We sell garden tools online to households with small lawns. We need a robotic lawn mower that stays inside a boundary wire and recharges on its own dock, unpacked and installed by the buyer with no dealer to help.

1. Volume: 30,000 sets a year.
2. It keeps lawns of up to 500 m² short, with slopes to 15°, at 0.3 m/s or faster.
3. It cuts at least 140 mm wide. The owner sets the height by hand, at least from 25 to 45 mm, in steps of 6 mm or less.
4. It runs 1.8 h on a charge at an average draw of 20 W, on 18 V nominal like our other tools. It recharges within 3.5 h.
5. The mower measures at most 550 × 360 × 240 mm. Mower and dock together weigh at most 7 kg.
6. Everything ships in one carton of at most 700 × 450 × 350 mm and survives parcel handling.
7. It takes 160 N where it is carried, a palm of 100 N on its stop control, and 4 N·m on the height control at its end stop, if that control turns.
8. It meets EN 50636-2-107. The blades stop within 2 s of a stop command or of lifting.
9. It survives running into a tree at full speed, and turns away.
10. The mower withstands water jets (IPX5) and a season of sun, and notices rain. The dock stays out in the rain.
11. The dock takes our 24 V, 2 A supply, which has a two-pole M12 plug with a screw collar, and boundary wire up to 3.4 mm thick.
12. The set includes what fixes the dock to soil, and what holds 130 m of wire down at least every 0.8 m.
13. The owner can change blades and battery with a screwdriver and a hex key. One spare set of blades is included.

# The design

I start with the energy. 18 V nominal means five lithium cells in series, and 20 W for 1.8 h is 36 Wh, so the pack is five 18650 cells of 2 Ah. Charging at 0.7 A takes 2 / 0.7 = 2.9 h. I budget 5.5 kg for the mower and 0.7 kg for the dock. At 5.5 kg the weight is 54 N, and the 160 N carrying load is three times that.

**Which end drives**

Two driven wheels and a trailing caster steer without a steering gear. Four fixed wheels would scrub the turf at every turn. The open question is which end gets the drive. The mower must find two charge pins, and a heading error swings the contacts sideways in proportion to their distance from the drive axle. With the axle near the docking end, the contacts touch 136 mm ahead of it, and 5° of error moves them 12 mm. With the axle where the caster now stands, they would be 414 mm ahead and move 36 mm. A contact 42 mm wide covers the first case and not the second. So the wheels go near the nose, and the caster runs under the tail.

The wheels are 180 mm across. On a 15° slope the mower needs 54 × sin 15° = 14 N, and I add 8 N for rolling in grass. That is 22 N × 0.09 m = 2.0 N·m, or 1.0 N·m per wheel. Each bought gearmotor is rated at 1.8 N·m. At 37.5 rpm it gives 0.35 m/s, and its 139:1 planetary gearbox lets a small brushless motor run at about 5,200 rpm. A ball bearing in a moulded flange carries the shaft, 49 mm inside the middle of the tread. With the whole weight on one wheel, the 10 mm shaft sees 54 × 49 = 2,650 N·mm, or 27 MPa. The two motors lie in line, with 10 mm between their backs, where their flat leads turn forward.

**Blades that give way**

A rigid bar 160 × 40 × 2 mm weighs 100 g and stores about 11 J at 3,000 rpm. Three swinging blades 35 × 18 × 0.6 mm weigh about 2.6 g each, carry about 0.5 J each and fold back from a stone. I choose them, in hardened 420 stainless, on a moulded PA6-GF30 disc. Each pulls on its screw with about 16 N. Their tips sweep 160 mm, and the circle stays 73 mm inside the skirt's outer side. A 35 W motor drives the disc directly, and 0.1 N·m at 3,000 rpm is 31 W. A guard above the blades travels with them.

**Moving the cutter in a sealed tub**

Raising the whole chassis on its wheels would move both drives and the caster. I move only the cutter. Its motor stands in a cup that slides in a greased tube of the tub. A sliding ring seal round that 64 mm cup would drag with 20 N even at 0.1 N per millimetre. The cutter weighs about 6 N and its spring adds 1.6 N at the lowest cut, so it would hang. A rubber bellows with three flat folds seals it instead.

The knob turns an acetal cam with a helical ramp, and a finger of the cup rests on it. Seven notches over 270° give 20 to 50 mm in steps of 5 mm. Because the finger only rests on the ramp, the disc can rise at least 4 mm over a bump. At the end stop, 4 N·m puts about 410 N on a lug at 9.8 mm radius. Its face of 4.8 × 3.5 mm then carries 24 MPa, which acetal takes, as it yields at about 65 MPa.

**Bumping without breaking the seal**

The whole cover could float and sense bumps, but then its seal would have to move. I fix the cover to the tub with twelve screws over a silicone gasket, and hang a separate skirt outside. The skirt slides 5 mm fore and aft on four posts, centred by two springs, and magnets show two Hall boards how far it has moved. At 0.35 m/s the mower carries 0.34 J. After the posts' 5 mm the nose flexes on, and at about 8 mm two rubber buffers land on the tub. I estimate a peak of 300 N.

The skirt doesn't give sideways, which keeps the guide simple, and the wheels stand 39 mm outside its nose. A touch from the side, or a trunk that meets only a wheel, has to be read from the wheel motors' current. That stays open until the current's threshold is worked out.

**Materials and processes**

At 30,000 a year every large shell is injection moulded, with walls near 3 mm and draft. The cover, hood, handle, side panels, skirt and dock tower are ASA, for the sun. The tub, cutting deck, wheels and motor cup are glass-filled PP for stiffness. Small steel parts are headed, stamped or coiled. The bellows and keypad are EPDM, and the hatch gasket, display window and key overlay are die cut.

**The dock**

The plate is 5 mm high, with 1 mm studs for the wheels to grip, and six stakes 146 mm long hold it down. The tower snaps in and takes four screws. Two nickel-plated brass pins stand out of it, and spring leaves in the mower's nose wipe along their undersides with about 3 N. The supply's sealed M12 socket and the wire's two binding posts sit under a rain hood. The boundary wire passes under a bridge with 3.8 mm of height. The dock's board needs varnish, as the tower is open to damp from below.

**Wiring, assembly and service**

One main board lies over the axle. All leads from the cover, motors and sensors end there in plugs. The cover's lie in loops, so that it can be laid aside before it is unplugged. The cutter's lead has slack for its travel.

The tub is built first: caster, cam and cutter, then both drives from the sides, skirt, contacts and boards. Bellows, deck, guard and disc go in from below. The cover arrives complete with keys, knob, stop button, handle and side panels, and is screwed down from below. Battery and wheels come last.

The owner reaches the battery through a hatch with six cross-recess screws, and each blade through one screw with a 3 mm socket. Repairs to the electronics mean taking out all twelve cover screws, two of them through holes in the deck.

**Against the brief**

1. Volume: the processes suit it, but the output isn't shown. Cycle times and mould cavities have to be worked out, above all for 5.4 million pegs a year.
2. Speed met at 0.35 m/s. Torque for 15° met; grip on wet grass to be tested. The mower sweeps 0.35 × 0.16 × 3,600 = 200 m² an hour, so 500 m² needs several runs, with coverage to be tested.
3. Cut: met, 160 mm wide, 20 to 50 mm high, in 5 mm steps.
4. Voltage met. Pack energy only equals the 36 Wh needed, with nothing in reserve for ageing or the way back to the dock. It takes cells above 2 Ah, with more charging current to match, and then the 1.8 h and the 20 W average are to be tested. Charging: 2.9 h at full current, to be tested, since the current falls off near the end.
5. Size: met, 496 × 322 × 212 mm. Mass: 6.2 kg as budgeted, to be weighed.
6. Carton: the docked mower takes 611 × 364 × 218 mm, which leaves over 40 mm at each side and 130 mm in height for cushioning and pegs. Drops to be tested.
7. Knob stop: the lug holds by calculation; the rest of the drive is to be tested. Stop button: to be tested. A palm right over its two 5 mm pivots puts 50 N on each, and only their upper halves run into the button's wall. With the saddles 3.5 mm out, that is about 43 MPa in tension and 59 MPa in compression, which reaches ASA's yield, so the wall must be carried down round the whole pivot. Handle: to be tested. A straight lift of 160 N acts 71 mm behind the rear pair of screws, with the pairs 26 mm apart, and so pulls with 160 × 97 / 26 / 2 = 300 N on each rear screw.
8. Standard: to be tested. A relay shorts the motor rail through a 4.7 ohm resistor, and I estimate 1.7 s to stop the disc. The caster drops 6 mm when the mower is lifted, and a sensor sees it.
9. Tree at full speed: to be tested, with the 300 N as the figure to confirm, and also with a trunk that meets only a wheel.
10. IPX5 and sun: to be tested. The bellows and the cover gasket are the joints I watch. Two studs on the cover sense rain. The dock in the rain: to be tested, once the varnish for its board is specified.
11. Supply and wire: met; the socket is rated 30 V and 4 A, and the 3.4 mm wire has 3.8 mm under the bridge.
12. Fixings: the number is met, with 180 pegs, one every 0.72 m, and six stakes. The pegs' hooks narrow to 3.1 mm at the mouth, so 3.4 mm wire has to be pressed in, which is to be tested.
13. Service: met, with three spare blades and screws.

design.py (build123d, millimetres) builds the pieces and their assembly, and ends with product, the parts list, where each made piece names the folder of its shop programs. Its other words: bodies: what moves as one, the first standing still; joins: how the copies of a body hold; joints: a tree, each at 0 in the pose drawn; after: joints that move first; holds_by: the pair that keeps a setting, or hand, or load; loose: taken away before the rest moves; lifted: off the floor for this move; stops: copies that meet at the end of a range; couples: gears, screws, belts and cables; followers: pushed along until they touch; springs: their two ends; cables: drawn only; order: each copy with the way it comes from, and how far; show: about six seconds of the product at work; beside: lies by the product; window: a spring in windows of both bodies; slings: cloth or cord fast to two bodies; bends: pressed aside as the other moves; yearly: how many are made in a year; spec: the ratings, loads, sizes and flows of such a product; drives: what moves each axis; tools: tool points with their payload; unit: two parts of one bought reducer or screw. Part 1 of 3:

FILE: design.py
"""Compact boundary-wire robotic mower, standing on its dock, with its stakes, pegs and spare blades.

x points to the dock's tower, and the drive axle lies at x = 0. Body pieces have their origin on the floor under the axle.
"""

import math
from functools import cache

from build123d import *


WALL = 3
CUT = Mode.SUBTRACT
LAWN = 6  # the tops of the dock's studs, on which the wheels stand
BOSS, PILOT, CLEAR = 8, 3.1, 4.4  # for 3.9 thread-forming screws
SMALL_BOSS, SMALL_PILOT, SMALL_CLEAR = 6.4, 2.3, 3.4  # for 2.9 thread-forming screws and M3
SIDES = (-1, 1)

# Drive wheels
WHEEL_R, RIM_R, WHEEL_W, TRACK = 90, 81, 36, 284
AXLE_Z = LAWN + WHEEL_R
PADDLES, SPOKES, SPOKE_ANGLES = 24, 3, (15.7, 169)
COVER_R, COVER_BACK, COVER_FACE, CAP_R = 76, 4, WHEEL_W / 2 + 1, 18.3
WEB_Z, COVER_SCREW_R = -6, 70.6
SHAFT_D, SHAFT_FLATS, HUB_L, WHEEL_GATE = 10, 8, 22, (11.5, 75)
DRIVE_WASHER_D, DRIVE_WASHER_T, SHAFT_END = 18, 1.52, 14
CAP_SEAT, CAP_GRIP, CAP_BARB = 2.2, 6, 0.4

# Wheel drives
GEAR_D, GEAR_L, MOTOR_L, GEAR_RATIO, GEAR_PCD = 36, 43, 40, 139, 30
PORT_Y, PORT_SCREW = 88, 19
LEAD_X, LEAD_Y, LEAD_T, LEAD_CORES = 4, 9, 1.5, 8  # where the flat lead leaves the motor's back, and the size and number of its cores
FLANGE_T, FLANGE_L, BEARING_SEAT, BEARING_D, GEAR_SCREW_L = 3.5, 19, 8, 22, 25
PORT_SCREWS = [(a * PORT_SCREW, b * PORT_SCREW) for a in SIDES for b in SIDES]

# Tub and cover. A plan is half an outline: x, y and the corner's radius.
CASE = [(-284, 44, 14), (-244, 73, 30), (116, 73, 16)]
SHELF_Z, RIM_Z, GASKET_H, GASKET_FOOT, SQUEEZE = 125, 130, 3.5, 1.4, 0.8
FLOOR_Z, KEEL_Z, STEP_X = 100, 60, -31
EARS = [(x, s * y) for x, y in ((-232, 78.5), (-182, 78.5), (-36, 78.5), (55, 78.5), (-289.5, 22), (121.5, 52)) for s in SIDES]
DECK_Z = 192
COVER_SIDE = [(-290, 120, 0), (-286, 136, 4), (-252, 159.8, 3), (-238.6, 160.4, 1), (-238, 198, 1.5), (-195, 202.5, 200),
              (-46, 201, 2), (-42.5, DECK_Z, 1.5), (62, DECK_Z, 60), (100, 170, 50), (119, 134, 4), (122, 120, 0)]
PANEL_X, PANEL_Z, PANEL_TILT = -50, 198, 4.3
RECESS = [(-300, 55, 0), (-51, 55, 12)]
LEDGE = [(-246, 181, 0), (-226, 197, 70), (-180, 203.5, 0), (-180, 210, 0), (-246, 210, 0)]  # the curved step in the recess's walls
KEY_X, KEY_YS, WINDOW_X = -101, (-29.1, -9.7, 9.7, 29.1), -75
RAIN_X, RAIN_Y, RAIN_PITCH, DOME_H = -79, 51, 11, 7
SEAT_D, SEAT_H, BREATHER_X = 6.6, 1.15, 34  # seats of the 3 x 1.5 O-rings, and the vent
DISPLAY_X, DISPLAY_Z, DISPLAY_SIZE = -81, 182, (58, 91)
DISPLAY_SCREWS = [(x, s * y) for x, y in ((-104, 41), (-57, 38)) for s in SIDES]

# Hood, stop button and handle
HOOD_Z = 205
HOOD_SIDE = [(-60, 112, 0), (-60, HOOD_Z, 0), (25, HOOD_Z, 400), (84, 201.5, 55), (128, 170, 50), (143, 112, 0)]
HOOD_PLAN = [(-41, 64, 17), (70, 73, 400), (170, 73, 0)]
HOOD_UNDER = [(-70, 100, 0), (-70, DECK_Z + 0.5, 0), (66, DECK_Z + 0.5, 60), (108, 168, 50), (123, 147, 0), (160, 147, 0), (160, 100, 0)]
HOOD_SCREWS = [(x, s * 52) for x in (-22, 41) for s in SIDES]
STOP_X0, STOP_X1, STOP_HALF, STOP_TOP = -34, 21, 39, 218
PIVOT_X, PIVOT_Z, STOP_TURN = 13, 197, 6
STOP_SPRING_X, STOP_SEAT, STOP_MAGNET_X, STOP_BOARD_Z = -9, 16.5, -22, 187
HANDLE_Z, HANDLE_TOP, SEAM_X = 161, 198, -239
HANDLE_FOOT = [(-323, 0, 400), (-313, 73, 30), (-274, 92, 25), (SEAM_X, 85, 0.8)]
HANDLE_RIM = [(-305, 0, 400), (-299, 58, 15), (-272, 61, 100), (SEAM_X - 1.2, 60, 0.8)]
HANDLE_GAP = [(-297, 0, 400), (-291, 52, 11), (-150, 52, 0)]
HANDLE_SCREWS = [(x, s * 78.5) for x in (-232, -206) for s in SIDES]

# Side panels. A row: x, then y and z of the top, shoulder, band, flank, crease, chamfer and foot.
PANEL_ROWS = [
    (-290, (58, 215), (80, 195), (92, 180), (99, 167), (102, 157), (106, 150), (106, 76)),
    (-265, (62, 215), (86, 195), (100, 176), (108, 160), (113, 147), (117, 141), (118, 76)),
    (-240, (65, 215), (90, 195), (104, 174), (115, 152), (122, 134), (128, 127), (129, 76)),
    (-215, (66, 215), (92, 195), (107, 173), (120, 146), (130, 121), (136, 114), (137, 76)),
    (-190, (67, 215), (93, 195), (108, 172), (122, 141), (134, 109), (141, 102), (142, 76)),
    (-165, (68, 215), (94, 194), (108, 170), (121, 137), (135, 103), (142, 96), (143, 76)),
    (-140, (69, 215), (94, 194), (108, 169), (121, 135), (134, 101), (142, 94), (143, 76)),
    (-115, (69, 215), (95, 193), (108, 167), (120, 134), (133, 99), (141, 92), (142, 76)),
    (-90, (69, 215), (95, 193), (108, 166), (119, 133), (131, 97), (139, 90), (140, 76)),
    (-65, (69, 215), (96, 192), (108, 165), (117, 132), (127, 97), (134, 90), (135, 76)),
    (-40, (70, 215), (96, 192), (109, 164), (116, 132), (123, 97), (129, 90), (130, 76)),
    (-15, (70, 215), (97, 191), (109, 163), (115, 132), (120, 97), (125, 90), (126, 76)),
    (10, (70, 215), (97, 191), (110, 162), (115, 131), (118, 97), (123, 90), (124, 76)),
    (35, (70, 215), (97, 190), (110, 161), (115, 131), (118, 97), (123, 90), (124, 76)),
    (60, (69, 215), (97, 189), (110, 160), (115, 130), (118, 97), (123, 90), (124, 76)),
    (85, (66, 215), (95, 188), (109, 159), (115, 130), (118, 97), (123, 90), (124, 76)),
    (110, (61, 215), (91, 186), (106, 158), (113, 129), (116, 97), (121, 90), (122, 76)),
    (135, (53, 215), (84, 184), (100, 157), (108, 128), (112, 97), (117, 90), (118, 76))]
PANEL_TOP = [(123, 124, 12), (128, 166, 25), (84, 199, 60), (-56, 204.5, 2000), (-215, 207.5, 70), (-282.6, 169.5, 26)]
PANEL_LOW = [(-286, 99, 0), (-190, 87.5, 300), (-94, 85, 20), (-93, 166, 0), (-31, 160, 400), (64, 156, 70), (108, 120, 4)]
PANEL_OPEN = [(-286, 60, 0), (-93.5, 60, 0), (-93, 161, 0), (-85, 161, 0), (-84, 62, 0), (121, 62, 0)]  # where the rim has no flange
GRILLE = [(-213, 152, 6), (-186, 135, 40), (-126, 131, 3), (-120, 168, 0), (-180, 174.5, 14)]
SLIT = [(-122, 165, 0), (-92, 163, 0), (-92, 169.4, 0), (-122, 168.4, 0)]
GRILLE_PLANE = Plane((-165, -116, 150), (1, 0.04, 0), (0.04, -1, 0.35))
GRILLE_RIB_X, GRILLE_PITCH, GRILLE_RIBS = -191, 12.8, 6
GRILLE_PEGS = [(-195, 152), (-136, 150)]
PANEL_SCREWS = [(-165, 152), (-56, 155.6), (15, 151.6)]  # x and z
PANEL_SEAT_Y = 94

# Bumper skirt
SKIRT_Z, LEDGE_Z, BUMP = 45, SHELF_Z + WALL, 5
GUARD_PLAN = [(-331, 0, 330), (-314, 100, 55), (-200, 153, 130), (-60, 153, 0)]
FLANK_PLAN = [(-296, 74, 8), (-262, 106, 40), (-195, 137, 110), (-70, 135, 0)]
FLANK_TOP = [(-294, 72, 8), (-260, 102, 40), (-200, 111, 110), (-70, 108, 0)]
TAIL_PLAN = [(-323, 0, 300), (-310, 87, 15), (-258, 87, 0)]
NOSE_X, NOTCH_X = 171, 160
NOTCH = [(NOTCH_X, 93, 8), (NOSE_X + 9, 106, 0), (NOSE_X + 40, 106, 0)]  # flared, to lead the mower onto the tower
ARCH_SIDE = [(-125, 30, 0), (-122, 112, 0), (-70, 145, 6), (70, 145, 20), (97, LEDGE_Z, 3), (130, LEDGE_Z, 6), (NOSE_X + 6, 30, 0)]
WHEEL_ARCH = [(-90.5, 20, 0), (-89.5, 70, 0), (-84, 108, 10), (-52, 131, 10), (50, 131, 30), (116, 108, 30), (127, 88, 3), (136, 84, 3), (169, 20, 0)]
SKIRT_GAP = [(-300, 60, 8), (-280, 64, 10), (-245, 88, 20), (64, 88, 4), (74, 78, 4), (133, 78, 6), (134, 62, 3), (148, 57, 3)]
SKIRT_POSTS = [(x, s * y) for x, y in ((-200, 97), (113, 87)) for s in SIDES]
SLOT_WIDTHS = (8.6, 11)  # the near side's slots guide the skirt, and the far side's only carry it
BUMP_SPRING_X, BUMP_SPRING_Y, BUMP_SPRING_L, BUMP_SPRING_D = -168, 98, 28, 8
BUMP_MAGNET_X, BUMP_MAGNET_Y, BUMP_MAGNET_D, BUMP_MAGNET_H = -112, 85, 12, 6
SILL_X, SILL_Z, SILL_T = 134, 92, 2.5  # the sill behind the nose, under the charge contacts
BUFFER_Y, BUFFER_Z, BUFFER_W, BUFFER_H, BUFFER_T = 38, 68, 12, 16, 10
PILLAR_X, PILLAR_Z, PILLAR_W, PILLAR_WALL, PILLAR_DRAFT = 130, 58, 16, 1.5, 0.6  # the hollow pillars that carry the buffers

# Height setting and cutter
KNOB_X, KNOB_Z, KNOB_R, KNOB_H, KNOB_ANGLE = -176, 191.5, 35.5, 20, 96
KNOB_TURN, NOTCHES, CUT_RANGE = 270, 7, 30
STEM_D, STEM_HEX, STEM_KEY, STEM_Z, SLEEVE_Z = 18, 10, 4.4, 160, 177
KNOB_GROOVE, KNOB_CLIP_T = 15, 1.5  # for a DIN 6799 clip
CAM_Z, CAM_R, RAMP_R, FINGER_R, FINGER_Z = 108, 21, 17, 3.5, 139
DETENT_R, DETENT_BALL, DETENT_Z = 17, 5, 90
DISC_X, CUT_WIDTH, CUT_HEIGHT, FLOAT = -119, 160, 35, 4
BLADE_Z = LAWN + CUT_HEIGHT
BLADE_L, BLADE_W, BLADE_T, BLADE_HOLE, BLADE_EYE, BLADES = 35, 18, 0.61, 6, 10, 3
BLADE_R = round(math.sqrt((CUT_WIDTH / 2) ** 2 - (BLADE_W / 2) ** 2) - (BLADE_L - BLADE_EYE), 1)
CUP_D, CUP_Z, CUP_H, CUP_BACK, LUG_T, PEG_H = 64, 63, 84, 14, 4, 8
TUBE_FOOT, TUBE_FRONT, TUBE_BACK = 90, 146, 176
CUTTER_D, CUTTER_L, CUTTER_PCD, CUTTER_SHAFT = 42, 52, 30, 8
GUARD_R, GUARD_SCREW_R, FLOAT_SPRING_Y, FLOAT_SEAT_Z = 85, 25.5, 41, 187
HUB_D, HUB_NECK, HUB_H, HUB_FLANGE, HUB_PCD = 34, 18, 12, 7, 23
HUB_Z, HUB_PIN, HUB_PIN_Z, SHOULDER_L = 49.5, 3, 3.5, 1.1
INSERT_D, INSERT_L, INSERT_FLANGE = 6.3, 7.5, 8
LIP_R, BRIM_R, CUFF_GAP = 28.8, 58, 1.2  # the bellows' two flanges, and the room in which they are clamped

CHAMBER_R, APRON_Z, DECK_FRONT = 88, 50, -36
APRON_PLAN = [(-196, 130, 20), (-104, 138, 10), (-96, 116, 4), (DECK_FRONT - 8, 116, 6)]
DECK_SCREWS = [(x, s * y) for x, y in ((-166, 53), (-72, 55)) for s in SIDES]

# Caster
CASTER_X, TRAIL, CASTER_R, CASTER_W, DROP = -261, 17, 30, 28, 6
CASTER_STEM, CASTER_PIN, FORK_Z, COLLAR_Z, TUBE_TOP = 8, 6, 70, 84, 112

# Battery, boards and charge contacts
BAY_X, BAY_W, BAY_L, BAY_H, PACK_H = 64, 73.6, 98.6, 26, 22.2
HATCH_Z, HATCH_EAR = KEEL_Z - 2, 45.8
HATCH_SCREWS = [(BAY_X + s * x, y) for x, y in ((28, -59), (28, 59), (HATCH_EAR, 0)) for s in SIDES]
BOARD_T, BOARD_R = 1.6, 2
MAIN_X, MAIN_Z, MAIN_SIZE = 6, 122, (140, 122)
MAIN_SCREWS = [(x, s * 42) for x in (-56, 68) for s in SIDES]
COIL_X, COIL_Z, COIL_SIZE, COIL_SCREW_Y = -254, 129, (26, 88), 39
COIL_SEATS = [(COIL_X, COIL_Z), (98.5, 131)]  # x and z, in the tail and in the nose
HALL_SIZE, HALL_Y, HALL_Z, HALL_HOLE, HALL_PEG = (40, 16), 61, 131, -16, 16.5
SENSOR_X, SENSOR_Y = 7, 5.8  # a Hall board's two sensors stand along one edge
STOP_BOARD_X = STOP_MAGNET_X + SENSOR_Y
PIN_Y, PIN_Z, PIN_D, PIN_TIP_X = 26, 115, 8, 126
LEAF_X, LEAF_SCREW_Z, LEAF_T, LEAF_HOLE = 115, 99.5, 0.3, 3.2
LEAF_W, LEAF_NECK, PADDLE_W = 24, 8, 42  # across the heel, the first bend and the crest
LEAF_HEEL, LEAF_RUNS, LEAF_BENDS = 5, (6, 19.4, 9), ((77, 1.5), (52, 3))  # foot, arm and lead-in, and angle and radius of the bends between them
LEAF_FREE = 12  # degrees by which the arm stands higher when it is off the pin
TERMINAL_L, WAVE_T, PACK_SOCKET_X = 16, 0.5, 24

# Dock
PLATE_Z, GROOVE_Z, CLIP_X = 5, 1.4, -333
PLATE_PLAN = [(-357, 69, 32), (-146, 100, 45), (-126, 182, 38), (143, 182, 40), (254, 84, 36)]
STAKE_SEATS = [(x, s * y) for x, y in ((-291, 59), (-74, 164), (206, 108)) for s in SIDES]
TOWER_X, TOWER_BACK, TOWER_HALF, TOWER_Z, TOWER_TOP = 162, 236, 75, 32, 182
FACE_LEAN, BACK_LEAN, SIDE_LEAN = 1, 8, 2.7
SOCKET_Z, LATCH_X, LATCH_Z = 40, 196, 48
LAMP_X, LAMP_Y, EYE_Z = 184, 27, 147
DOCK_BOARD_X, DOCK_BOARD_Z, DOCK_BOARD_SIZE = 197, 24, (56, 100)
DOCK_SCREWS = [(DOCK_BOARD_X + a * 23, b * 45) for a in SIDES for b in SIDES]
TOWER_EAR, TOWER_EAR_Y = 6.3, 52
TOWER_SCREWS = [(x, s * TOWER_EAR_Y) for x in (TOWER_X - TOWER_EAR, TOWER_BACK + TOWER_EAR) for s in SIDES]
JACK_Z, JACK_D, POST_Y, POST_NECK = 58, 12, 25, 6
PORCH_X, PORCH_Z, PORCH_HALF = 253, 76, 40  # the rain hood over socket and posts
STAKE_L, STAKE_HEAD = 146, 19
PEG_L, PEG_T, PEG_PITCH, PEG_ROWS, PEG_LAYERS = 88, 8, 12.6, 15, 6


# Outlines and drafted bodies

def both(half):
    """A whole plan from its half: the corners are mirrored about y = 0."""
    return [*half, *((x, -y, r) for x, y, r in reversed(half) if y)]


def rect(x, y, length, width, r=0.0):
    return [(x + a * length / 2, y + b * width / 2, r) for a, b in ((-1, -1), (1, -1), (1, 1), (-1, 1))]


def polar(r, angle):
    return r * math.cos(math.radians(angle)), r * math.sin(math.radians(angle))


def hexagon(flats, turn=0.0):
    return [(*polar(flats / math.sqrt(3), 60 * k + turn), 0) for k in range(6)]


def keyed_hexagon(play=0.0):
    """The knob's drive: one corner is cut off, so that it goes together one way only."""
    (tip, _, _), *rest = hexagon(STEM_HEX + 2 * play)
    half = (tip - STEM_KEY - play) * math.sqrt(3)
    return [(STEM_KEY + play, -half, 0), (STEM_KEY + play, half, 0), *rest]


def slope(angle):
    return math.tan(math.radians(angle))


def outline(corners, z=0.0, grow=0.0, plane=Plane.XY):
    """A closed wire of lines and arcs through corners (u, v, radius), offset outward by grow."""
    points, count = [Vector(c[0], c[1], z) for c in corners], len(corners)
    hand = math.copysign(1, sum(points[i - 1].cross(points[i]).Z for i in range(count)))
    ways = [(points[(i + 1) % count] - points[i]).normalized() for i in range(count)]
    turns = [math.atan2(ways[i - 1].cross(ways[i]).Z, ways[i - 1].dot(ways[i])) for i in range(count)]
    outs = [(ways[i - 1] + ways[i]).normalized().cross(Vector(0, 0, hand)) for i in range(count)]
    points = [p + out * (grow / math.cos(t / 2)) for p, out, t in zip(points, outs, turns)]
    legs = [c[2] and max(c[2] + grow * hand * math.copysign(1, t), 0.5) * abs(math.tan(t / 2)) for c, t in zip(corners, turns)]
    fits = [0.97 * (points[(i + 1) % count] - points[i]).length / max(legs[i] + legs[(i + 1) % count], 1e-9) for i in range(count)]
    legs = [leg * min(1, fits[i - 1], fits[i]) for i, leg in enumerate(legs)]
    edges = []
    for i, p in enumerate(points):
        k = (i + 1) % count
        if legs[i]:
            edges.append(Edge.make_tangent_arc(p - ways[i - 1] * legs[i], ways[i - 1], p + ways[i] * legs[i]))
        edges.append(Edge.make_line(p + ways[i] * legs[i], points[k] - ways[i] * legs[k]))
    return Wire(edges).transform_shape(plane.reverse_transform)


def stack(*levels, plane=Plane.XY):
    """A solid ruled through levels (corners, z, grow)."""
    return Solid.make_loft([outline(*level, plane=plane) for level in levels], ruled=True)


def prism(corners, z0, z1, draft=0.0, grow=0.0, plane=Plane.XY):
    """An extrusion from z0 to z1 that narrows toward z1 by its draft."""
    if not draft:
        return Solid.extrude(Face(outline(corners, z0, grow, plane)), plane.z_dir * (z1 - z0))
    return stack((corners, z0, grow), (corners, z1, grow - abs(z1 - z0) * slope(draft)), plane=plane)


def across(corners, grow=0.0, half=200):
    """A side outline (x, z, radius), run across the whole width."""
    return prism(corners, -half, half, grow=grow, plane=Plane.XZ)


def block(x0, x1, y0, y1, z0, z1):
    return Solid.make_box(abs(x1 - x0), abs(y1 - y0), abs(z1 - z0), Plane((min(x0, x1), min(y0, y1), min(z0, z1))))


def post(x, y, z0, z1, d, draft=0.7, plane=Plane.XY):
    """A round post or core pin, d across at its end z1 and thicker toward z0 by its draft."""
    root = Plane(plane.from_local_coords((x, y, z0)), plane.x_dir, plane.z_dir * math.copysign(1, z1 - z0))
    high = abs(z1 - z0)
    return Solid.make_cone(d / 2 + high * slope(draft), d / 2, high, root) if draft else Solid.make_cylinder(d / 2, high, root)


def hole(x, y, z0, z1, d, plane=Plane.XY):
    return post(x, y, z0, z1, d, 0, plane)


def pilot(x, y, mouth, floor, d=PILOT, plane=Plane.XY):
    """A cored pilot hole with a lead-in at its mouth."""
    way = math.copysign(1, floor - mouth)
    section = [(0, mouth - way), (d / 2 + 0.5, mouth - way), (d / 2 + 0.5, mouth), (d / 2 + 0.03, mouth + way * 0.6),
               (d / 2 + 0.03 - abs(floor - mouth) * slope(0.6), floor), (0, floor)]
    return turned(section, x, y, plane)


def turned(section, x=0.0, y=0.0, plane=Plane.XY, grow=0.0):
    """A body of revolution about the upright through x, y, from corners (r, z) or (r, z, radius)."""
    foot = plane.from_local_coords((x, y, 0))
    side = Plane(foot, plane.x_dir, -plane.y_dir)
    return Solid.revolve(Face(outline([(*c, 0)[:3] for c in section], grow=grow, plane=side)), 360, Axis(foot, plane.z_dir))


def rib(a, b, z0, z1, t=1.5, draft=0.7, plane=Plane.XY):
    """A rib from a to b, t thick at its edge z1."""
    n = (Vector(*b) - Vector(*a)).normalized().cross(Vector(0, 0, t / 2))
    corners = [(p[0] + s * n.X, p[1] + s * n.Y, 0) for p, s in ((a, 1), (b, 1), (b, -1), (a, -1))]
    return prism(corners, z1, z0, -draft, plane=plane)


def flatted(d, flats, z0, z1, draft=0.0):
    """A round d across at z1, with two flats that face y."""
    return post(0, 0, z0, z1, d, draft) & prism(rect(0, 0, 2 * d, flats), z1, z0, -draft)


def pair(*shapes):
    """The shapes and their mirror images about y = 0."""
    return [s for shape in shapes for s in (shape, shape.mirror(Plane.XZ))]


def ring_of(shape, count, start=0.0):
    return [shape.rotate(Axis.Z, start + 360 * k / count) for k in range(count)]


def blended(body, radius, above):
    """The body with its level edges above a height rounded."""
    return body.fillet(radius, [e for e in body.edges() if e.bounding_box().min.Z > above and e.bounding_box().size.Z < 0.1])


NEAR = Plane.XZ  # u is x, v is z, and the normal points to the viewer's side
FORWARD = Plane.YZ  # u is y, v is z, and the normal points to the tower
PANEL = Plane(Location((PANEL_X, 0, PANEL_Z), (0, -PANEL_TILT, 0)))  # the sloping floor that carries the keys


def floor_z(x):
    return PANEL_Z + (x - PANEL_X) * slope(PANEL_TILT)


def on_panel(x):
    """How far along the sloping floor an x lies."""
    return (x - PANEL_X) / math.cos(math.radians(PANEL_TILT))


# The skin: bodies from which the covers are cut. grow = 0 is the outside, and -WALL the room within.

@cache
def skirt_body(grow=0.0):
    low = SKIRT_Z + grow
    guard_plan, flank, tail = both(GUARD_PLAN), both(FLANK_PLAN), both(TAIL_PLAN)
    guard_top = both([(-320, 0, 300), (-305, 86, 40), (-198, 133, 110), (-60, 133, 0)])
    guard = blended(stack((guard_plan, low, grow), (guard_plan, 66 + grow / 2, grow - 0.8), (guard_top, 82 + grow / 2, grow)), 5 + grow, 60)
    flanks = stack((flank, 68, grow), (flank, 88 + grow / 4, grow - 0.6), (both(FLANK_TOP), LEDGE_Z + grow, grow * 1.1))
    tail_block = blended(stack((tail, 64, grow), (tail, 127 + grow / 2, grow - 2), (tail, 136 + grow, grow * 0.6 - 8)), 4.5 + grow, 100)
    arches = stack((rect(30, 0, 320, 244), low, grow), (rect(30, 0, 320, 194), LEDGE_Z + 1, grow), (rect(30, 0, 320, 192), 150, grow)) & across(ARCH_SIDE, grow)
    arches -= prism(both(NOTCH), 20, 140, -1.5, -0.7 - grow)
    return guard.fuse(flanks, tail_block, arches)


@cache
def recess_body(grow=0.0):
    """The trough in the cover for knob and keys, which falls away under the handle."""
    floor = [(-320, 100, 0), (-320, 132.5, 0), (-281, 134, 6), (-239, 158.5, 90), (-211, floor_z(-211), 40), (0, floor_z(0), 0), (0, 100, 0)]
    plan = both(RECESS)
    walls = stack((plan, 120, grow - 9), (plan, 190 - grow / 3, grow - 6), (plan, 210, grow * 1.1 + 5))
    walls += prism(rect(RAIN_X, RAIN_Y - 1, 30, 20, 8), 185, 212, -3, grow - 0.5)
    return walls - across(floor, -grow)


@cache
def cover_body(grow=0.0):
    plan, tail = both(CASE), both([(-282.5, 42, 14), (-243, 68, 30), (114.5, 68, 16)])
    sides = stack((plan, SHELF_Z + GASKET_H - SQUEEZE + grow, grow), (plan, 195 + grow / 3, grow - 1.8), (tail, 206, grow * 1.2 - 5))
    return (sides & across(COVER_SIDE, grow)) - recess_body(-grow)


@cache
def hood_body(grow=0.0):
    with BuildPart() as body:
        add(prism(both(HOOD_PLAN), 126, 210, 1.5, grow + 1.9) & across(HOOD_SIDE, grow))
        walls = [f for f in body.faces() if 0.02 < f.normal_at().Z < 0.03]
        rim = [e for e in body.edges() if e.center().Z > 127 and sum(e in f.edges() for f in walls) == 1]
        chamfer(rim, 5 + grow * 0.6)
    return body.part


@cache
def handle_body(grow=0.0):
    foot, rim = both(HANDLE_FOOT), both(HANDLE_RIM)
    crown = [(x + (x1 - x) * -grow / 22, y + (y1 - y) * -grow / 22, r) for (x, y, r), (x1, y1, _) in zip(rim, foot)]
    outside = stack((foot, HANDLE_Z + grow, grow), (foot, 176 + grow / 2, grow - 0.6), (crown, HANDLE_TOP + grow, grow * 1.3))
    return outside - prism(both(HANDLE_GAP), HANDLE_Z - 5, HANDLE_TOP + 5, -1.5, -grow - 0.8)


@cache
def flank_body(grow=0.0):
    """All that lies inside the near side panel's face."""
    sections = []
    for k, (x, *points) in enumerate(PANEL_ROWS):
        before, after = PANEL_ROWS[max(k - 1, 0)], PANEL_ROWS[min(k + 1, len(PANEL_ROWS) - 1)]
        normals = [Vector(a[1] - b[1], b[0] - a[0]).normalized() for a, b in zip(points, points[1:])]
        spots = []
        for i, (y, z) in enumerate(points):
            a, b = normals[max(i - 1, 0)], normals[min(i, len(normals) - 1)]
            out = (a + b) / (1 + a.dot(b)) if i > 3 else (a + b).normalized()
            lean = (Vector(*after[i + 1]) - Vector(*before[i + 1])).dot(out.normalized()) / (after[0] - before[0])
            spot = Vector(y, z) + out * grow * math.hypot(1, lean)
            spots.append(Vector(x, -spot.X, spot.Y))
        rest = [*spots[4:], Vector(x, -40, spots[-1].Z), Vector(x, -40, spots[0].Z), spots[0]]
        sections.append(Wire([Edge.make_spline(spots[:5], parameters=[0, 1, 1.9, 2.9, 3.9]), *(Edge.make_line(a, b) for a, b in zip(rest, rest[1:]))]))
    return Solid.make_loft(sections)


def panel_back(grow=0.0):
    """All that lies behind the near side panel's rim."""
    rim = [(-300, 0, 0), (-300, -99, 0), (-273, -96, 20), (-243, -86.5, 30), (-216, -71.5, 30), (-60, -75, 0), (150, -77, 0), (150, 0, 0)]
    return prism(rim, 60, 230, grow=grow) + (flank_body(grow - 9) & across([(-135, 60, 0), (-135, 172, 0), (100, 172, 0), (150, 140, 0), (150, 60, 0)]))


def panel_plan(grow=0.0, low=PANEL_LOW):
    """The panel's outline from the side, with its tail rounded as seen from above."""
    tail = [(-282, -50, 0), (-279.5, -108, 14), (-220, -150, 0), (150, -150, 0), (150, -50, 0)]
    return prism(PANEL_TOP + low, 60, 160, 1, grow + 0.7, NEAR) & prism(tail, 50, 220, grow=grow)


def tower_face(z):
    return TOWER_X + (z - TOWER_Z) * slope(FACE_LEAN)


def tower_back(z):
    return TOWER_BACK - (z - TOWER_Z) * slope(BACK_LEAN)


@cache
def tower_body(grow=0.0):
    def level(z):
        half = TOWER_HALF - (z - TOWER_Z) * slope(SIDE_LEAN) + grow
        return both([(tower_face(z) - grow, half, 0), (tower_back(z) + grow * math.hypot(1, slope(BACK_LEAN)), half, 0)]), z, 0
    with BuildPart() as body:
        add(stack(level(TOWER_Z + grow), level(TOWER_TOP + grow)))
        fillet(body.edges().group_by(Axis.Z)[-1].filter_by(Axis.X), 27 + grow)
        ends = body.faces().sort_by(Axis.X)
        fillet([e for f in (ends[0], ends[-1]) for e in f.edges() if e.center().Z > TOWER_Z + 1], 5 + grow)
    return body.part


def knob_body(grow=0.0):
    """Three lobes on a round hub."""
    lobe = [(19.5, -26, 6), (35, -11, 5.5), (35, 11, 5.5), (19.5, 26, 6), (21.5, 60, 18)]
    plan = [(*polar(r, 120 * k + angle), radius) for k in range(3) for r, angle, radius in lobe]
    crown = turned([(0, -5), (40, -5), (40, KNOB_H - 4.5), (10, KNOB_H + 0.6, 20), (0, KNOB_H + 0.6)]).translate((0, 0, grow))
    return prism(plan, grow, KNOB_H + 3, 2, grow) & crown


def stop_body(grow=0.0):
    """The stop button, about its pivot."""
    x0, x1, high = STOP_X0 - PIVOT_X, STOP_X1 - PIVOT_X, STOP_TOP - PIVOT_Z
    base = rect((x0 + x1) / 2, 0, x1 - x0, 2 * STOP_HALF, 9)
    top = [(x0 + 8, -18, 3), (x1 - 3, -STOP_HALF + 2, 7), (x1 - 3, STOP_HALF - 2, 7), (x0 + 8, 18, 3)]
    sides = stack((base, grow, grow + 0.2), (base, 9.5 + grow / 2, grow), (top, high + 0.5 + grow, grow * 0.8))
    return sides & across([(x0 - 9, -9, 0), (x1 + 9, -9, 0), (x1 + 9, high - 8.5, 0), (x0 + 14, high + 0.2, 60), (x0 - 9, high, 0)], grow)


# Outer pieces

def make_skirt():
    with BuildPart() as skirt:
        add(skirt_body())
        add(skirt_body(-WALL), mode=CUT)
        add(pair(rib((-144, 95.5), (-71.5, 95.5), SHELF_Z + 2, 107, 2)))  # stiffens the neck behind each wheel
        add(wheel_arches(), mode=CUT)
        add(skirt_openings(), mode=CUT)
        # Behind the nose, the buffers' pillars and the sill that ties them
        pillar = prism(up_to_nose(PILLAR_X, BUFFER_Y, PILLAR_W, 1.5), PILLAR_Z, SILL_Z, -PILLAR_DRAFT)
        pillar -= prism(up_to_nose(PILLAR_X + SILL_T, BUFFER_Y, PILLAR_W - 2 * PILLAR_WALL, 1.5), PILLAR_Z, SILL_Z - SILL_T, PILLAR_DRAFT)
        sill = prism(up_to_nose(SILL_X, 0, 2 * BUFFER_Y), SILL_Z, SILL_Z - SILL_T, 1)
        add([body & skirt_body(-WALL / 2) for body in (*pair(pillar), sill)])
        # Slots round the tub's posts, windows for the centring springs and pockets for the magnets
        add([prism(rect(x, y, 8.1 + 2 * BUMP, SLOT_WIDTHS[y > 0], 4.1), SHELF_Z - 1, LEDGE_Z + 1) for x, y in SKIRT_POSTS], mode=CUT)
        window = rect(BUMP_SPRING_X, BUMP_SPRING_Y, BUMP_SPRING_L, BUMP_SPRING_D + 2, 0.6)
        add(pair(prism(window, LEDGE_Z - 1, SHELF_Z + 6.4, 2, 2)))
        add(pair(prism(window, SHELF_Z - 1, SHELF_Z + 4.4, 0.6, 0.055)), mode=CUT)
        add(pair(prism(rect(BUMP_MAGNET_X, BUMP_MAGNET_Y + 0.7, 18, 17.6, 6), SHELF_Z, LEDGE_Z),
                 post(BUMP_MAGNET_X, BUMP_MAGNET_Y, LEDGE_Z - 1, LEDGE_Z + BUMP_MAGNET_H, BUMP_MAGNET_D + 3.6)))
        add(pair(post(BUMP_MAGNET_X, BUMP_MAGNET_Y, LEDGE_Z + BUMP_MAGNET_H + 1, LEDGE_Z, BUMP_MAGNET_D + 0.2)), mode=CUT)
    return skirt.part


def up_to_nose(x, y, width, r=0.0):
    """A plan that runs from x forward into the skirt's nose."""
    return rect((x + NOSE_X) / 2, y, NOSE_X - x, width, r)


def wheel_arches():
    return across(WHEEL_ARCH) - prism(rect(150, 0, 100, 178), 200, 0, 1, 2)


def skirt_openings():
    """The opening for the tub and the dock's pins, and the steps in front of which the wheels turn."""
    return [prism(both(SKIRT_GAP), SILL_Z, 160, -1, -0.57), *pair(stack((rect(-78, 142, 56, 59), 58), (rect(-92.5, 142, 87, 62), 140)))]


def make_hood():
    with BuildPart() as hood:
        add(hood_body())
        add(hood_body(-WALL), mode=CUT)
        add(across(HOOD_UNDER), mode=CUT)
        add(prism(rect((STOP_X0 + STOP_X1) / 2, 0, STOP_X1 - STOP_X0, 2 * STOP_HALF, 9), 199, 210, grow=1), mode=CUT)
        # The scoop ahead of the button
        add(across([(STOP_X1 - 9, HOOD_Z - 1.6, 0), (STOP_X1 + 22, HOOD_Z, 0), (STOP_X1 - 9, HOOD_Z + 2, 0)], half=STOP_HALF + 0.9), mode=CUT)
        # Screw bosses and keepers for the button's trunnions
        add([post(x, y, 203, DECK_Z, BOSS + 1.4) for x, y in HOOD_SCREWS])
        add([pilot(x, y, DECK_Z, 202.6) for x, y in HOOD_SCREWS], mode=CUT)
        add(pair(rib((PIVOT_X - 3, STOP_HALF + 3.5), (PIVOT_X + 3, STOP_HALF + 3.5), 203.5, PIVOT_Z + 2.7, 2)))
    return hood.part


def make_stop_button():
    x0 = STOP_X0 - PIVOT_X
    with BuildPart() as button:
        add(stop_body())
        fillet(max(button.faces(), key=lambda f: f.normal_at().Z).edges(), 1.5)
        add(stop_body(-2), mode=CUT)
        # Trunnions with a rib between them, stop tabs, spring seat and two magnet pockets
        add(rib((0, -STOP_HALF), (0, STOP_HALF), 20, 0, 1.1) & stop_body(-1))
        add(pair(turned([(0, STOP_HALF - 1), (2.5, STOP_HALF - 1), (2.5, STOP_HALF + 5.5), (2, STOP_HALF + 6), (0, STOP_HALF + 6)], plane=NEAR)))
        add(pair(rib((x0 + 21, STOP_HALF - 1), (x0 + 21, STOP_HALF + 4), 0, HOOD_Z - WALL - PIVOT_Z, 3)))
        add(post(STOP_SPRING_X - PIVOT_X, 0, 18.5, 13, 10.5))
        add(post(STOP_SPRING_X - PIVOT_X, 0, 12, STOP_SEAT, 7.4), mode=CUT)
        add(pair(post(STOP_MAGNET_X - PIVOT_X, SENSOR_X, 22, 0, 9) & stop_body(-1)))
        add(pair(post(STOP_MAGNET_X - PIVOT_X, SENSOR_X, -1, 3, 6.2), post(STOP_MAGNET_X - PIVOT_X, SENSOR_X, 0, 16, 4.6)), mode=CUT)
    return button.part


def make_handle():
    with BuildPart() as handle:
        add(handle_body())
        add(handle_body(-WALL), mode=CUT)
        # The shallow panel round its sloping face
        band = block(-330, SEAM_X - 7, -99, 99, 180.5, 205) - prism(both(HANDLE_RIM), 160, 210, grow=4.5)
        add(band - handle_body().translate((0, 0, -0.7)), mode=CUT)
        # Channel arms under the side panels, whose inner webs run on inside the handle, and ribs across the grip
        add(pair(prism(rect(-219.5, 80, 41, 14.6, 2), HANDLE_Z, 177, 0.6), rib((-264, 73.7), (-241, 73.7), 200, HANDLE_Z, 1.6) & handle_body(-WALL / 2)))
        add(pair(prism(rect(-219.5, 78.9, 36, 8.6, 1), HANDLE_Z + 3, 177.5, -0.6)), mode=CUT)
        add([hole(x, y, HANDLE_Z - 1, HANDLE_Z + 4, CLEAR) for x, y in HANDLE_SCREWS], mode=CUT)
        add([rib((-330, y), (-285, y), 200, HANDLE_Z + 6, 1.2) & handle_body(-WALL / 2) for y in (-36, -12, 12, 36)])
    return handle.part


def under_grille(depth):
    """All that lies deeper than depth under the plane of the grille."""
    return prism(rect(0, 0, 200, 160), -depth, -70, plane=GRILLE_PLANE)


def panel_tabs():
    """Two tabs under the band, which the screws hold on the cover's posts."""
    tabs = []
    for x, z in PANEL_SCREWS[1:]:
        web = stack((rect(x, z + 7.2, 12.4, 3), PANEL_SEAT_Y + 0.5), (rect(x, z + 7.4, 12.4, 3), 108.2), plane=NEAR)
        tabs += [prism(rect(x, z + 1, 12, 12, 2), PANEL_SEAT_Y, PANEL_SEAT_Y + WALL, plane=NEAR), web]
    return tabs


def pod_edge():
    """The bevel down the panel's edge behind the wheel."""
    x, *points = PANEL_ROWS[8]
    return Solid.make_loft([outline([(x - 8, -y - 1.5, 0), (x - 1.5, -y + 5, 0), (x - 1.5, -y - 1.5, 0)], min(z, 165)) for y, z in points[2:6]], ruled=True)


def make_right_panel():
    x, z = PANEL_SCREWS[0]
    with BuildPart() as panel:
        add(flank_body() & panel_plan())
        face = max((f for f in panel.faces() if f.normal_at().Y < -0.25), key=lambda f: f.area)
        chamfer([e for e in face.edges() if e.center().X > -278 and (e.center().Z > 168 or e.center().X > 112)], 3.1)
        add(pod_edge(), mode=CUT)
        add(flank_body(-WALL) & panel_plan(-WALL - 0.3, PANEL_OPEN), mode=CUT)
        add(panel_back(), mode=CUT)
        # The pocket for the grille, and the slit that runs from it to the wheel
        add((prism(GRILLE, 125, 90, 1, 2.4, NEAR) & flank_body(-1)) - under_grille(7.2))
        add(prism(GRILLE, 125, 90, 1, 0.4, NEAR) - under_grille(5), mode=CUT)
        add(prism(SLIT, 116, 96, 1, plane=NEAR) - (flank_body(-1.3) & block(-130, -116, -130, 0, 150, 180)), mode=CUT)
        add(panel_tabs())
        # A screw well and two peg holes behind the grille
        add(post(x, z, 116, PANEL_SEAT_Y, 12.4, plane=NEAR) & under_grille(6))
        add(post(x, z, 120, PANEL_SEAT_Y + WALL, 8.2, plane=NEAR), mode=CUT)
        add([hole(u, v, PANEL_SEAT_Y - 1, PANEL_SEAT_Y + 4, CLEAR, NEAR) for u, v in PANEL_SCREWS], mode=CUT)
        add([hole(u, v, 100, 118, 4, NEAR) for u, v in GRILLE_PEGS], mode=CUT)
    return panel.part


def make_left_panel():
    return mirror(make_right_panel(), Plane.XZ)


def make_knob():
    with BuildPart() as knob:
        add(knob_body())
        fillet([e for e in knob.edges() if e.center().Z > 12 and abs(e.tangent_at(0.5).Z) < 0.5 and math.hypot(e.center().X, e.center().Y) > 16], 2)
        add(turned([(0, 0), (KNOB_R, 0), (KNOB_R - 0.1, 1.6, 0.8), (15, 3), (0, 3)]))
        add(knob_body(-2), mode=CUT)
        with PolarLocations(22, 3), Locations(Location((0, 0, KNOB_H + 0.6), (0, 9.5, 0))):
            add(stack((rect(0, 0, 14, 5, 2), -2.4, 0), (rect(0, 0, 14, 5, 2), 0, 2)), mode=CUT)
        add(post(0, 0, KNOB_H + 1, KNOB_H - 0.5, 10, 65), mode=CUT)
        # A rib in each lobe, and the hollow stem, with a keyed hexagon for the cam and the clip's groove
        add(ring_of(rib((7, 0), (KNOB_R, 0), KNOB_H + 1, 4, 1) & knob_body(-1), 3))
        end, groove = STEM_Z - KNOB_Z, SLEEVE_Z - KNOB_Z
        add(post(0, 0, KNOB_H - 1.2, end, STEM_D - 0.4, 0.6))
        add([prism(keyed_hexagon(0.15), end, KNOB_H - 2.5, 0.55).rotate(Axis.Z, -KNOB_ANGLE), post(0, 0, end - 0.1, end + 1.6, 2 * STEM_KEY, 45)], mode=CUT)
        add(turned(rect(KNOB_GROOVE / 2 + 1.5, groove - KNOB_CLIP_T / 2 - 0.05, 3, KNOB_CLIP_T + 0.1)), mode=CUT)
    return knob.part


def make_right_grille():
    with BuildPart() as grille:
        add((prism(GRILLE, 95, 125, 0.6, -0.2, NEAR) & under_grille(3.2)) - under_grille(5))
        field = (prism(GRILLE, 95, 125, 1, -1.6, NEAR) & under_grille(1.4)) - under_grille(4)
        add([prism(rect(GRILLE_RIB_X + k * GRILLE_PITCH, 153, 6.5, 60), 95, 125, 1, 0.4, NEAR) & field for k in range(GRILLE_RIBS)])
        # Pegs that locate it in the side panel
        add([(hole(u, v, 100, 120, 3.7, NEAR) & under_grille(4.5)) - under_grille(7.6) for u, v in GRILLE_PEGS])
    return grille.part


def make_left_grille():
    return mirror(make_right_grille(), Plane.XZ)


def make_cover():
    keys = [(KEY_X, y) for y in KEY_YS]
    with BuildPart() as cover:
        add(cover_body())
        add(cover_body(-WALL), mode=CUT)
        add(recess_body(1.1) & across(LEDGE, half=60), mode=CUT)
        # Pockets for the keypad and the window, and the ticks of the height scale
        add([prism(rect(on_panel(KEY_X), 0, 16.4, 76.4, 3), -0.8, 1, plane=PANEL), prism(rect(on_panel(WINDOW_X), 0, 26.4, 76.4, 5), -1, 1, plane=PANEL)], mode=CUT)
        add([prism(rect(WINDOW_X, 0, 20.4, 60, 2), 190, 199), *(prism(rect(x, y, 9, 9, 1), 187, 198) for x, y in keys)], mode=CUT)
        add([hole(RAIN_X + s * RAIN_PITCH / 2, RAIN_Y, 190, 200, 3.3) for s in SIDES], mode=CUT)
        ticks = ring_of(block(KNOB_R + 2, KNOB_R + 7, -0.6, 0.6, 170, 200), 8, 22.5)
        add([t.translate((KNOB_X, 0, 0)) - cover_body().translate((0, 0, -0.4)) for t in ticks[:3] + ticks[4:]], mode=CUT)
        # The knob's sleeve with its O-ring seat
        r = STEM_D / 2
        add(turned([(0, SLEEVE_Z), (r + 4, SLEEVE_Z), (r + 4.2, 187), (r + 3, 187), (r + 2.9, KNOB_Z + 1), (0, KNOB_Z + 1)], KNOB_X))
        add(turned([(0, SLEEVE_Z - 1), (r + 1.65, SLEEVE_Z - 1), (r + 1.6, SLEEVE_Z + 2.7), (r + 0.17, SLEEVE_Z + 2.7), (r + 0.33, KNOB_Z + 3), (0, KNOB_Z + 3)],
                   KNOB_X), mode=CUT)
        # Ears for the tub's screws, joined to the wall over their whole height. Two pairs carry the handle.
        for x, y in sorted({*EARS, *HANDLE_SCREWS}):
            top = HANDLE_Z if (x, y) in HANDLE_SCREWS else 144
            if x < CASE[0][0]:
                web = rib((x, y), (x + 21, y), RIM_Z, top - 3, 4) - cover_body(-WALL / 2)
            else:
                wall = (x, math.copysign(CASE[1][1] - 1.6, y)) if abs(y) > 70 else (CASE[2][0] - 1.6, y)
                web = rib((x, y), wall, RIM_Z, top, 4.4)
            add([post(x, y, RIM_Z, top, BOSS, 0.6), web])
            add(pilot(x, y, RIM_Z, top - 2) if top < HANDLE_Z else [pilot(x, y, RIM_Z, 144.6), pilot(x, y, top, 146.4)], mode=CUT)
        # Posts for the side panels
        add(pair(*(post(x, z, CASE[1][1] - 2, PANEL_SEAT_Y, BOSS, plane=NEAR) for x, z in PANEL_SCREWS)))
        add(pair(*(pilot(x, z, PANEL_SEAT_Y, CASE[1][1] + 0.5, plane=NEAR) for x, z in PANEL_SCREWS)), mode=CUT)
        # Under the hood: the breather's hole, screw holes with seats for 4 x 1.5 O-rings, and saddles and a spring seat for the stop button
        add([hole(x, y, DECK_Z - 4, DECK_Z + 1, CLEAR) for x, y in (*HOOD_SCREWS, (BREATHER_X, 0))], mode=CUT)
        add([hole(x, y, DECK_Z - SEAT_H, DECK_Z + 1, SEAT_D + 1) for x, y in HOOD_SCREWS], mode=CUT)
        add(pair(rib((PIVOT_X - 5, STOP_HALF + 3.5), (PIVOT_X + 5, STOP_HALF + 3.5), DECK_Z - 1, PIVOT_Z + 2.4, 2)))
        add(across(rect(PIVOT_X, PIVOT_Z + 7.5, 5.4, 20, 2.6)), mode=CUT)
        add(post(STOP_SPRING_X, 0, DECK_Z - 1, DECK_Z + 3, 3.6))
        # Inside: bosses for the display and stop boards, and the float spring's seat with a pointed cross that finds the spring
        add([post(x, y, floor_z(x) - 1.5, DISPLAY_Z + BOARD_T, SMALL_BOSS) for x, y in DISPLAY_SCREWS])
        add([pilot(x, y, DISPLAY_Z + BOARD_T, floor_z(x) - 1.6, SMALL_PILOT) for x, y in DISPLAY_SCREWS], mode=CUT)
        add([post(STOP_BOARD_X, -HALL_HOLE, DECK_Z - 1, end, SMALL_BOSS) for end in (STOP_BOARD_Z, DECK_Z + 5.5)])
        add(pilot(STOP_BOARD_X, -HALL_HOLE, STOP_BOARD_Z, DECK_Z + 3.8, SMALL_PILOT), mode=CUT)
        add([post(STOP_BOARD_X, -HALL_PEG, DECK_Z - 1, STOP_BOARD_Z, 3.6), post(STOP_BOARD_X, -HALL_PEG, STOP_BOARD_Z + 1, STOP_BOARD_Z - 2.5, 2)])
        roof, stop = floor_z(DISC_X) - 1.5, CUP_Z + CUP_H + CUT_RANGE / 2 + FLOAT + PEG_H
        spigot = turned([(0, roof), (7.1, roof), (7, FLOAT_SEAT_Z), (5.4, FLOAT_SEAT_Z), (5.3, stop + 3.6), (1.8, stop - 3), (0, stop - 3)])
        cross = rib((-8, 0), (8, 0), roof, stop - 4, 1.3) + rib((0, -8), (0, 8), roof, stop - 4, 1.3)
        add((spigot & cross).translate((DISC_X, FLOAT_SPRING_Y, 0)))
    return cover.part


# Die-cut pieces: the outline and its holes
OVERLAY_X, OVERLAY_T, WINDOW_T, SEAL_T, PAD_T = on_panel(-85), 0.4, 1, 3, 4
OVERLAY = [both([(-27.5, 13, 3), (-29.5, 17, 3), (-29.5, 42, 9), (29.5, 42, 9), (29.5, 17, 3), (27.5, 13, 3)]),
           rect(on_panel(WINDOW_X) - OVERLAY_X, 0, 22, 70, 6), *(rect(on_panel(KEY_X) - OVERLAY_X, y, 13, 14.6, 3.3) for y in KEY_YS)]
WINDOW = [rect(0, 0, 26, 76, 5)]
HATCH_GASKET = [rect(0, 0, BAY_W + 9, BAY_L + 9, 7), rect(0, 0, BAY_W + 0.6, BAY_L + 0.6, 3.5)]  # closed-cell sponge, squeezed by a third
BATTERY_PAD = [rect(0, 0, 56, 90, 4), rect(0, 0, 14, 56, 3)]  # with a window for the pack's pull tab
BUFFER = [rect(0, 0, BUFFER_H, BUFFER_W, 1)]  # self-adhesive, 60 Shore A

def die_cut(thickness, rim, *holes):
    with BuildPart() as sheet:
        with BuildSketch():
            add(Face(outline(rim), [outline(corners) for corners in holes]))
        extrude(amount=thickness, dir=(0, 0, 1))
    return sheet.part


def make_overlay():
    """The membrane over the key panel, about its middle."""
    return die_cut(OVERLAY_T, *OVERLAY)


def make_window():
    """Smoked, so that the digits show only when they are lit."""
    return die_cut(WINDOW_T, *WINDOW)


def make_keypad():
    with BuildPart() as keypad:
        with BuildSketch():
            RectangleRounded(16, 76, 3)
        extrude(amount=0.8)
        add([prism(rect(0, y, 12.4, 14, 3), 0.5, 2, 5) for y in KEY_YS])
    return keypad.part


def make_rain_dome():
    with BuildPart() as dome:
        add(prism(rect(0, 0, 28, 17, 8), 0, DOME_H, 8))
        chamfer(dome.edges().group_by(Axis.Z)[-1], 1.8)
        add(prism(rect(0, 0, 24, 13, 6), -1, 4.8, 8), mode=CUT)
        add([post(s * RAIN_PITCH / 2, 0, 5.5, 0, SEAT_D + 2) for s in SIDES])
        # Holes for the studs, with seats for their O-rings
        add([hole(s * RAIN_PITCH / 2, 0, -1, top, d) for s in SIDES for top, d in ((8, 3.2), (SEAT_H, SEAT_D))], mode=CUT)
    return dome.part


# Wheels. z points outward along the axle, from the middle of the tread.

def make_wheel():
    half, lean = WHEEL_W / 2, slope(1)
    paddle = [(RIM_R - 1, -2.9, 0), (WHEEL_R, -0.7, 0), (WHEEL_R, 0.7, 0), (RIM_R - 1, 2.9, 0)]
    with BuildPart() as wheel:
        add(turned([(RIM_R, 0), (RIM_R - half * lean, half), (COVER_R + 0.8, half), (COVER_R + 0.5, WEB_Z), (50, WEB_Z), (26, -1, 20), (0, -1),
                    (0, -1 - WALL), (26, -1 - WALL, 20), (50, WEB_Z - WALL), (RIM_R - 3, WEB_Z - WALL), (RIM_R - 2.8, -half), (RIM_R - half * lean, -half)]))
        for way, start in ((1, 0), (-1, 180 / PADDLES)):
            end = [(min(r, WHEEL_R - 2), v * 0.8, 0) for r, v, _ in paddle]
            add(ring_of(stack((paddle, 0, 0), (paddle, way * (half - 2), -0.17), (end, way * (half - 0.05), -0.17)), PADDLES, start + 7.5))
        add(turned([(RIM_R - 1, -1.1), (RIM_R + 2.5, -0.7), (RIM_R + 2.5, 0.7), (RIM_R - 1, 1.1)]))
        # Hub with two flats, its ribs, and holes for the cover's screws
        add(post(0, 0, 0, -HUB_L, SHAFT_D + 6.4))
        add(ring_of(rib((6, 0), (RIM_R - 2, 0), -2, -half + 1, 1.5) & hub_ribs_room(), 12, 15))
        add(flatted(SHAFT_D + 0.15, SHAFT_FLATS + 0.1, -HUB_L - 1, 1), mode=CUT)
        add(post(0, 0, -HUB_L - 0.1, -HUB_L + 0.5, SHAFT_D + 0.3, 35), mode=CUT)
        add(post(*polar(*WHEEL_GATE), -2, -HUB_L, 3.6))  # a pin on one rib takes the gate, clear of the clamped face
        with PolarLocations(COVER_SCREW_R, SPOKES), Locations((0, 0, WEB_Z)):
            Cylinder(CLEAR / 2, 8, mode=CUT)
    return wheel.part


def hub_ribs_room():
    return turned([(0, -2), (26, -2), (50, WEB_Z - 1), (RIM_R, WEB_Z - 1), (RIM_R, -30), (0, -30)])


def spoke_window(grow=0.0):
    """One of the three dished openings between the spokes."""
    def corners(hub, side, flare, rim, spread):
        e, n = Vector(*polar(1, 60)), Vector(*polar(1, -30))
        a, b = e * math.sqrt(hub ** 2 - side ** 2) + n * side, e * flare + n * side
        tip = Vector(rim / math.cos(math.radians(spread - 2)), 0)
        c = Vector(*polar(rim / math.cos(math.radians(2)), spread))
        root = hub / math.cos(math.atan2(a.Y, a.X))
        return [(root, 0, hub), (a.X, -a.Y, 1.5), (b.X, -b.Y, 8), (c.X, -c.Y, 2), (tip.X, 0, rim), (c.X, c.Y, 2), (b.X, b.Y, 8), (a.X, a.Y, 1.5)]
    top, low = corners(21.5, 9.8, 55, 72.5, 42), corners(30, 10.8, 49, 63, 41)
    return stack((low, 3 + grow / 4, grow), (top, 19.5, grow)).rotate(Axis.Z, 60)


def make_wheel_cover():
    face, back = COVER_FACE, COVER_BACK
    dish = turned([(0, back), (COVER_R + 0.1, back), (COVER_R - 0.1, face - 0.8), (60, face), (0, face)])
    with BuildPart() as cover:
        add(dish)
        # A shallow field at the end of each spoke, which forks round a pad on the rim
        field = prism(both([(62, 8, 0), (76, 20, 0), (78, 13, 0), (70.5, 6.5, 1)]), face - 2, face + 1)
        add(ring_of((field & hole(0, 0, back, face + 1, 2 * COVER_R - 2)) - dish.translate((0, 0, -0.4)), SPOKES), mode=CUT)
        add(ring_of(spoke_window(), SPOKES), mode=CUT)
        add(wheel_cover_room(2), mode=CUT)
        add(ring_of(prism(rect(45.5, 0, 43, 13.4, 6.4), face + 1, back - 1, 1), SPOKES), mode=CUT)
        # The seat of the hub cap, with the edge that its fingers catch behind, and screw bosses
        seat, edge = face - CAP_SEAT, face - CAP_SEAT - CAP_GRIP
        add([post(0, 0, face - 1, seat - 2, 2 * CAP_R + 4), post(0, 0, seat - 1, edge, 2 * CAP_R)])
        add(turned([(0, edge - 1), (CAP_R - 2, edge - 1), (CAP_R - 1.94, seat - 0.8), (CAP_R - 1.4, seat),
                    (CAP_R + 0.2, seat), (CAP_R + 0.3, face + 1), (0, face + 1)]), mode=CUT)
        add(ring_of(post(COVER_SCREW_R, 0, face - 2, WEB_Z, BOSS - 0.6) + rib((COVER_SCREW_R + 2.6, 0), (COVER_R - 1, 0), face - 2, back, 5), SPOKES))
        add(ring_of(pilot(COVER_SCREW_R, 0, WEB_Z, face - 2.5), SPOKES), mode=CUT)
    return cover.part


def wheel_cover_room(wall):
    """The hollow behind the rim and round the hub."""
    disc = post(0, 0, 0, WHEEL_W / 2 - wall + 0.4, 2 * (COVER_R - wall) - 0.4, 1)
    return disc.cut(*ring_of(spoke_window(wall * 1.1), SPOKES), *ring_of(prism(rect(45.5, 0, 43, 13.4, 6.4), 20, -1, 1, wall * 2.2), SPOKES))


def make_hub_cap():
    """Four fingers snap behind the cover's edge; the backs of their barbs slope at 45 degrees, so that it can be prised off."""
    neck, barb, back = CAP_R - 2.2, CAP_R - 2 + CAP_BARB, -CAP_GRIP + 0.15
    with BuildPart() as cap:
        with BuildSketch(Plane.XZ):
            Polygon((0, 1.8), (12, 1.8), (13.5, 2.4), (CAP_R - 0.8, 2.4), (CAP_R, 1.6), (CAP_R, 0), (neck, 0), (neck, back),
                    (barb, back - barb + neck), (barb, back - 1), (neck - 0.4, back - 3.2), (neck - 1.2, back - 3.2), (neck - 1.4, 0.2), (0, 0.2), align=None)
        revolve(axis=Axis.Z)
        # The slots that leave the fingers
        add([prism(rect(x, 0, wide, 40), 0, -10, -1) for x, wide in ((-14, 12), (0, 3), (14, 12))], mode=CUT)
        with Locations((0, CAP_R, 1.5)):  # the notch by which it is prised off
            Box(4, 2.4, 3, mode=CUT)
    return cap.part


DRIVE_WASHER_HOLE = (SHAFT_D + 0.1, SHAFT_FLATS + 0.1)


def make_drive_washer():
    """It sits on the shaft's flats against their end, and gives the wheel's hub a full face to be clamped on."""
    with BuildPart() as washer:
        with BuildSketch():
            Circle(DRIVE_WASHER_D / 2)
        extrude(amount=DRIVE_WASHER_T)
        add(flatted(*DRIVE_WASHER_HOLE, -1, 2), mode=CUT)
    return washer.part


# Dock and accessories

def plate_body(grow=0.0):
    plan = both(PLATE_PLAN)
    top = stack((plan, grow, grow), (plan, PLATE_Z - 1.5 + grow / 2, grow - 0.2), (plan, PLATE_Z + grow, grow * 0.6 - 1.7))
    course = [(-400, 2.5, 0), (CLIP_X + 24, 2.5, 0), (CLIP_X + 28, 4, 0), (TOWER_X - 8, 4, 0)]
    groove = prism(both(course), GROOVE_Z + grow, 8, -3, -grow)
    seats = [post(x, y, 8, 2.6 + grow, 27 - 2 * grow, 25) for x, y in STAKE_SEATS]
    return top.cut(groove, *seats)


def make_dock_plate():
    socket = rect((TOWER_X + TOWER_BACK) / 2, 0, TOWER_BACK - TOWER_X, 2 * TOWER_HALF, 5)
    with BuildPart() as plate:
        add(plate_body())
        add(plate_body(-2.4), mode=CUT)
        # Cross slots for the stakes, and the step round each seat
        add([prism(rect(x, y, *size), -1, 4) for x, y in STAKE_SEATS for size in ((19, 2.8), (2.8, 19))], mode=CUT)
        add([post(x, y, PLATE_Z + 1, PLATE_Z - 0.5, 31, 30) for x, y in STAKE_SEATS], mode=CUT)
        # The boundary wire, up to 3.4 thick, dips through a window to pass under the bridge. The bridge is flush, for the caster
        add(clip_window(PLATE_Z + 1), mode=CUT)
        add(block(CLIP_X - 2.5, CLIP_X + 2.5, -4, 4, PLATE_Z - 1.2, PLATE_Z))
        # Studs for the wheels to grip
        studs = [(1 - 15 * i, 133 + 14 * j + 7 * (i % 2)) for i in range(8) for j in range(-1, 3)]
        add(pair(*(post(x, y, PLATE_Z - 0.5, LAWN, 2.6, 30) for x, y in studs if math.dist((x, y), STAKE_SEATS[3]) > 20 and y < 165)))
        # The tower's socket, with ledges and latches
        add(prism(socket, PLATE_Z - 1, SOCKET_Z, 0.8, 3.4))
        add(prism(socket, SOCKET_Z + 1, PLATE_Z, 0.6, 0.6), mode=CUT)
        add(pair(*(rib((x, TOWER_HALF - 4), (x, TOWER_HALF + 1), PLATE_Z - 1, TOWER_Z) for x in (TOWER_X + 14, TOWER_BACK - 14))))
        inner = TOWER_HALF - WALL - 1
        latch = [(inner - 3.6, PLATE_Z - 1, 0), (inner + 0.5, PLATE_Z - 1, 0), (inner + 0.5, LATCH_Z, 0), (inner + 1.9, LATCH_Z, 0),
                 (inner + 1.85, LATCH_Z + 2, 0), (inner - 1, LATCH_Z + 9, 0), (inner - 2, LATCH_Z + 9, 0)]
        add(pair(prism(latch, LATCH_X - 6, LATCH_X + 6, plane=FORWARD) & prism(rect(LATCH_X, inner, 10, 20), 0, 60, 0.6)))
        add(pair(latch_window()), mode=CUT)
        # Bosses for the tower's four ears, which lie in notches of the socket
        add([post(x, y, PLATE_Z - 1, TOWER_Z, BOSS + 0.6) for x, y in TOWER_SCREWS])
        add([prism(rect(x, y, 16, 11), TOWER_Z, SOCKET_Z + 1, -1) for x, y in TOWER_SCREWS], mode=CUT)
        add([bore for x, y in TOWER_SCREWS for bore in (pilot(x, y, TOWER_Z, TOWER_Z - 12), post(x, y, -1, TOWER_Z - 14.4, 4.4))], mode=CUT)
        # Board bosses, drains, a way for the boundary wire and ribs underneath
        add([post(x, y, PLATE_Z - 1, DOCK_BOARD_Z, SMALL_BOSS) for x, y in DOCK_SCREWS])
        add([pilot(x, y, DOCK_BOARD_Z, PLATE_Z, SMALL_PILOT) for x, y in DOCK_SCREWS], mode=CUT)
        add([hole(TOWER_BACK - 6, 0, -1, PLATE_Z + 1, 7), *(hole(TOWER_X + s, 0, -1, PLATE_Z + 1, 4.6) for s in (-12, 8))], mode=CUT)
        ribs = [((-345, 30), (245, 30)), ((-120, 133), (170, 133)),
                ((-190, 80), (225, 80))] + [((x, 4), (x, y)) for x, y in ((-245, 81), (-170, 96), (-105, 172), (-20, 181), (50, 181), (120, 181))]
        add(pair(*(rib(a, b, PLATE_Z - 1, 0, 1.4) for a, b in ribs)))
    return plate.part


def clip_window(top):
    return prism(rect(CLIP_X, 0, 17, 5.8, 1), -1, top, 1)


def latch_window():
    """The hole in the plate through which the mould forms a latch's hook."""
    return prism(rect(LATCH_X, TOWER_HALF - WALL + 0.3, 10.6, 3), LATCH_Z, -1, -0.6)
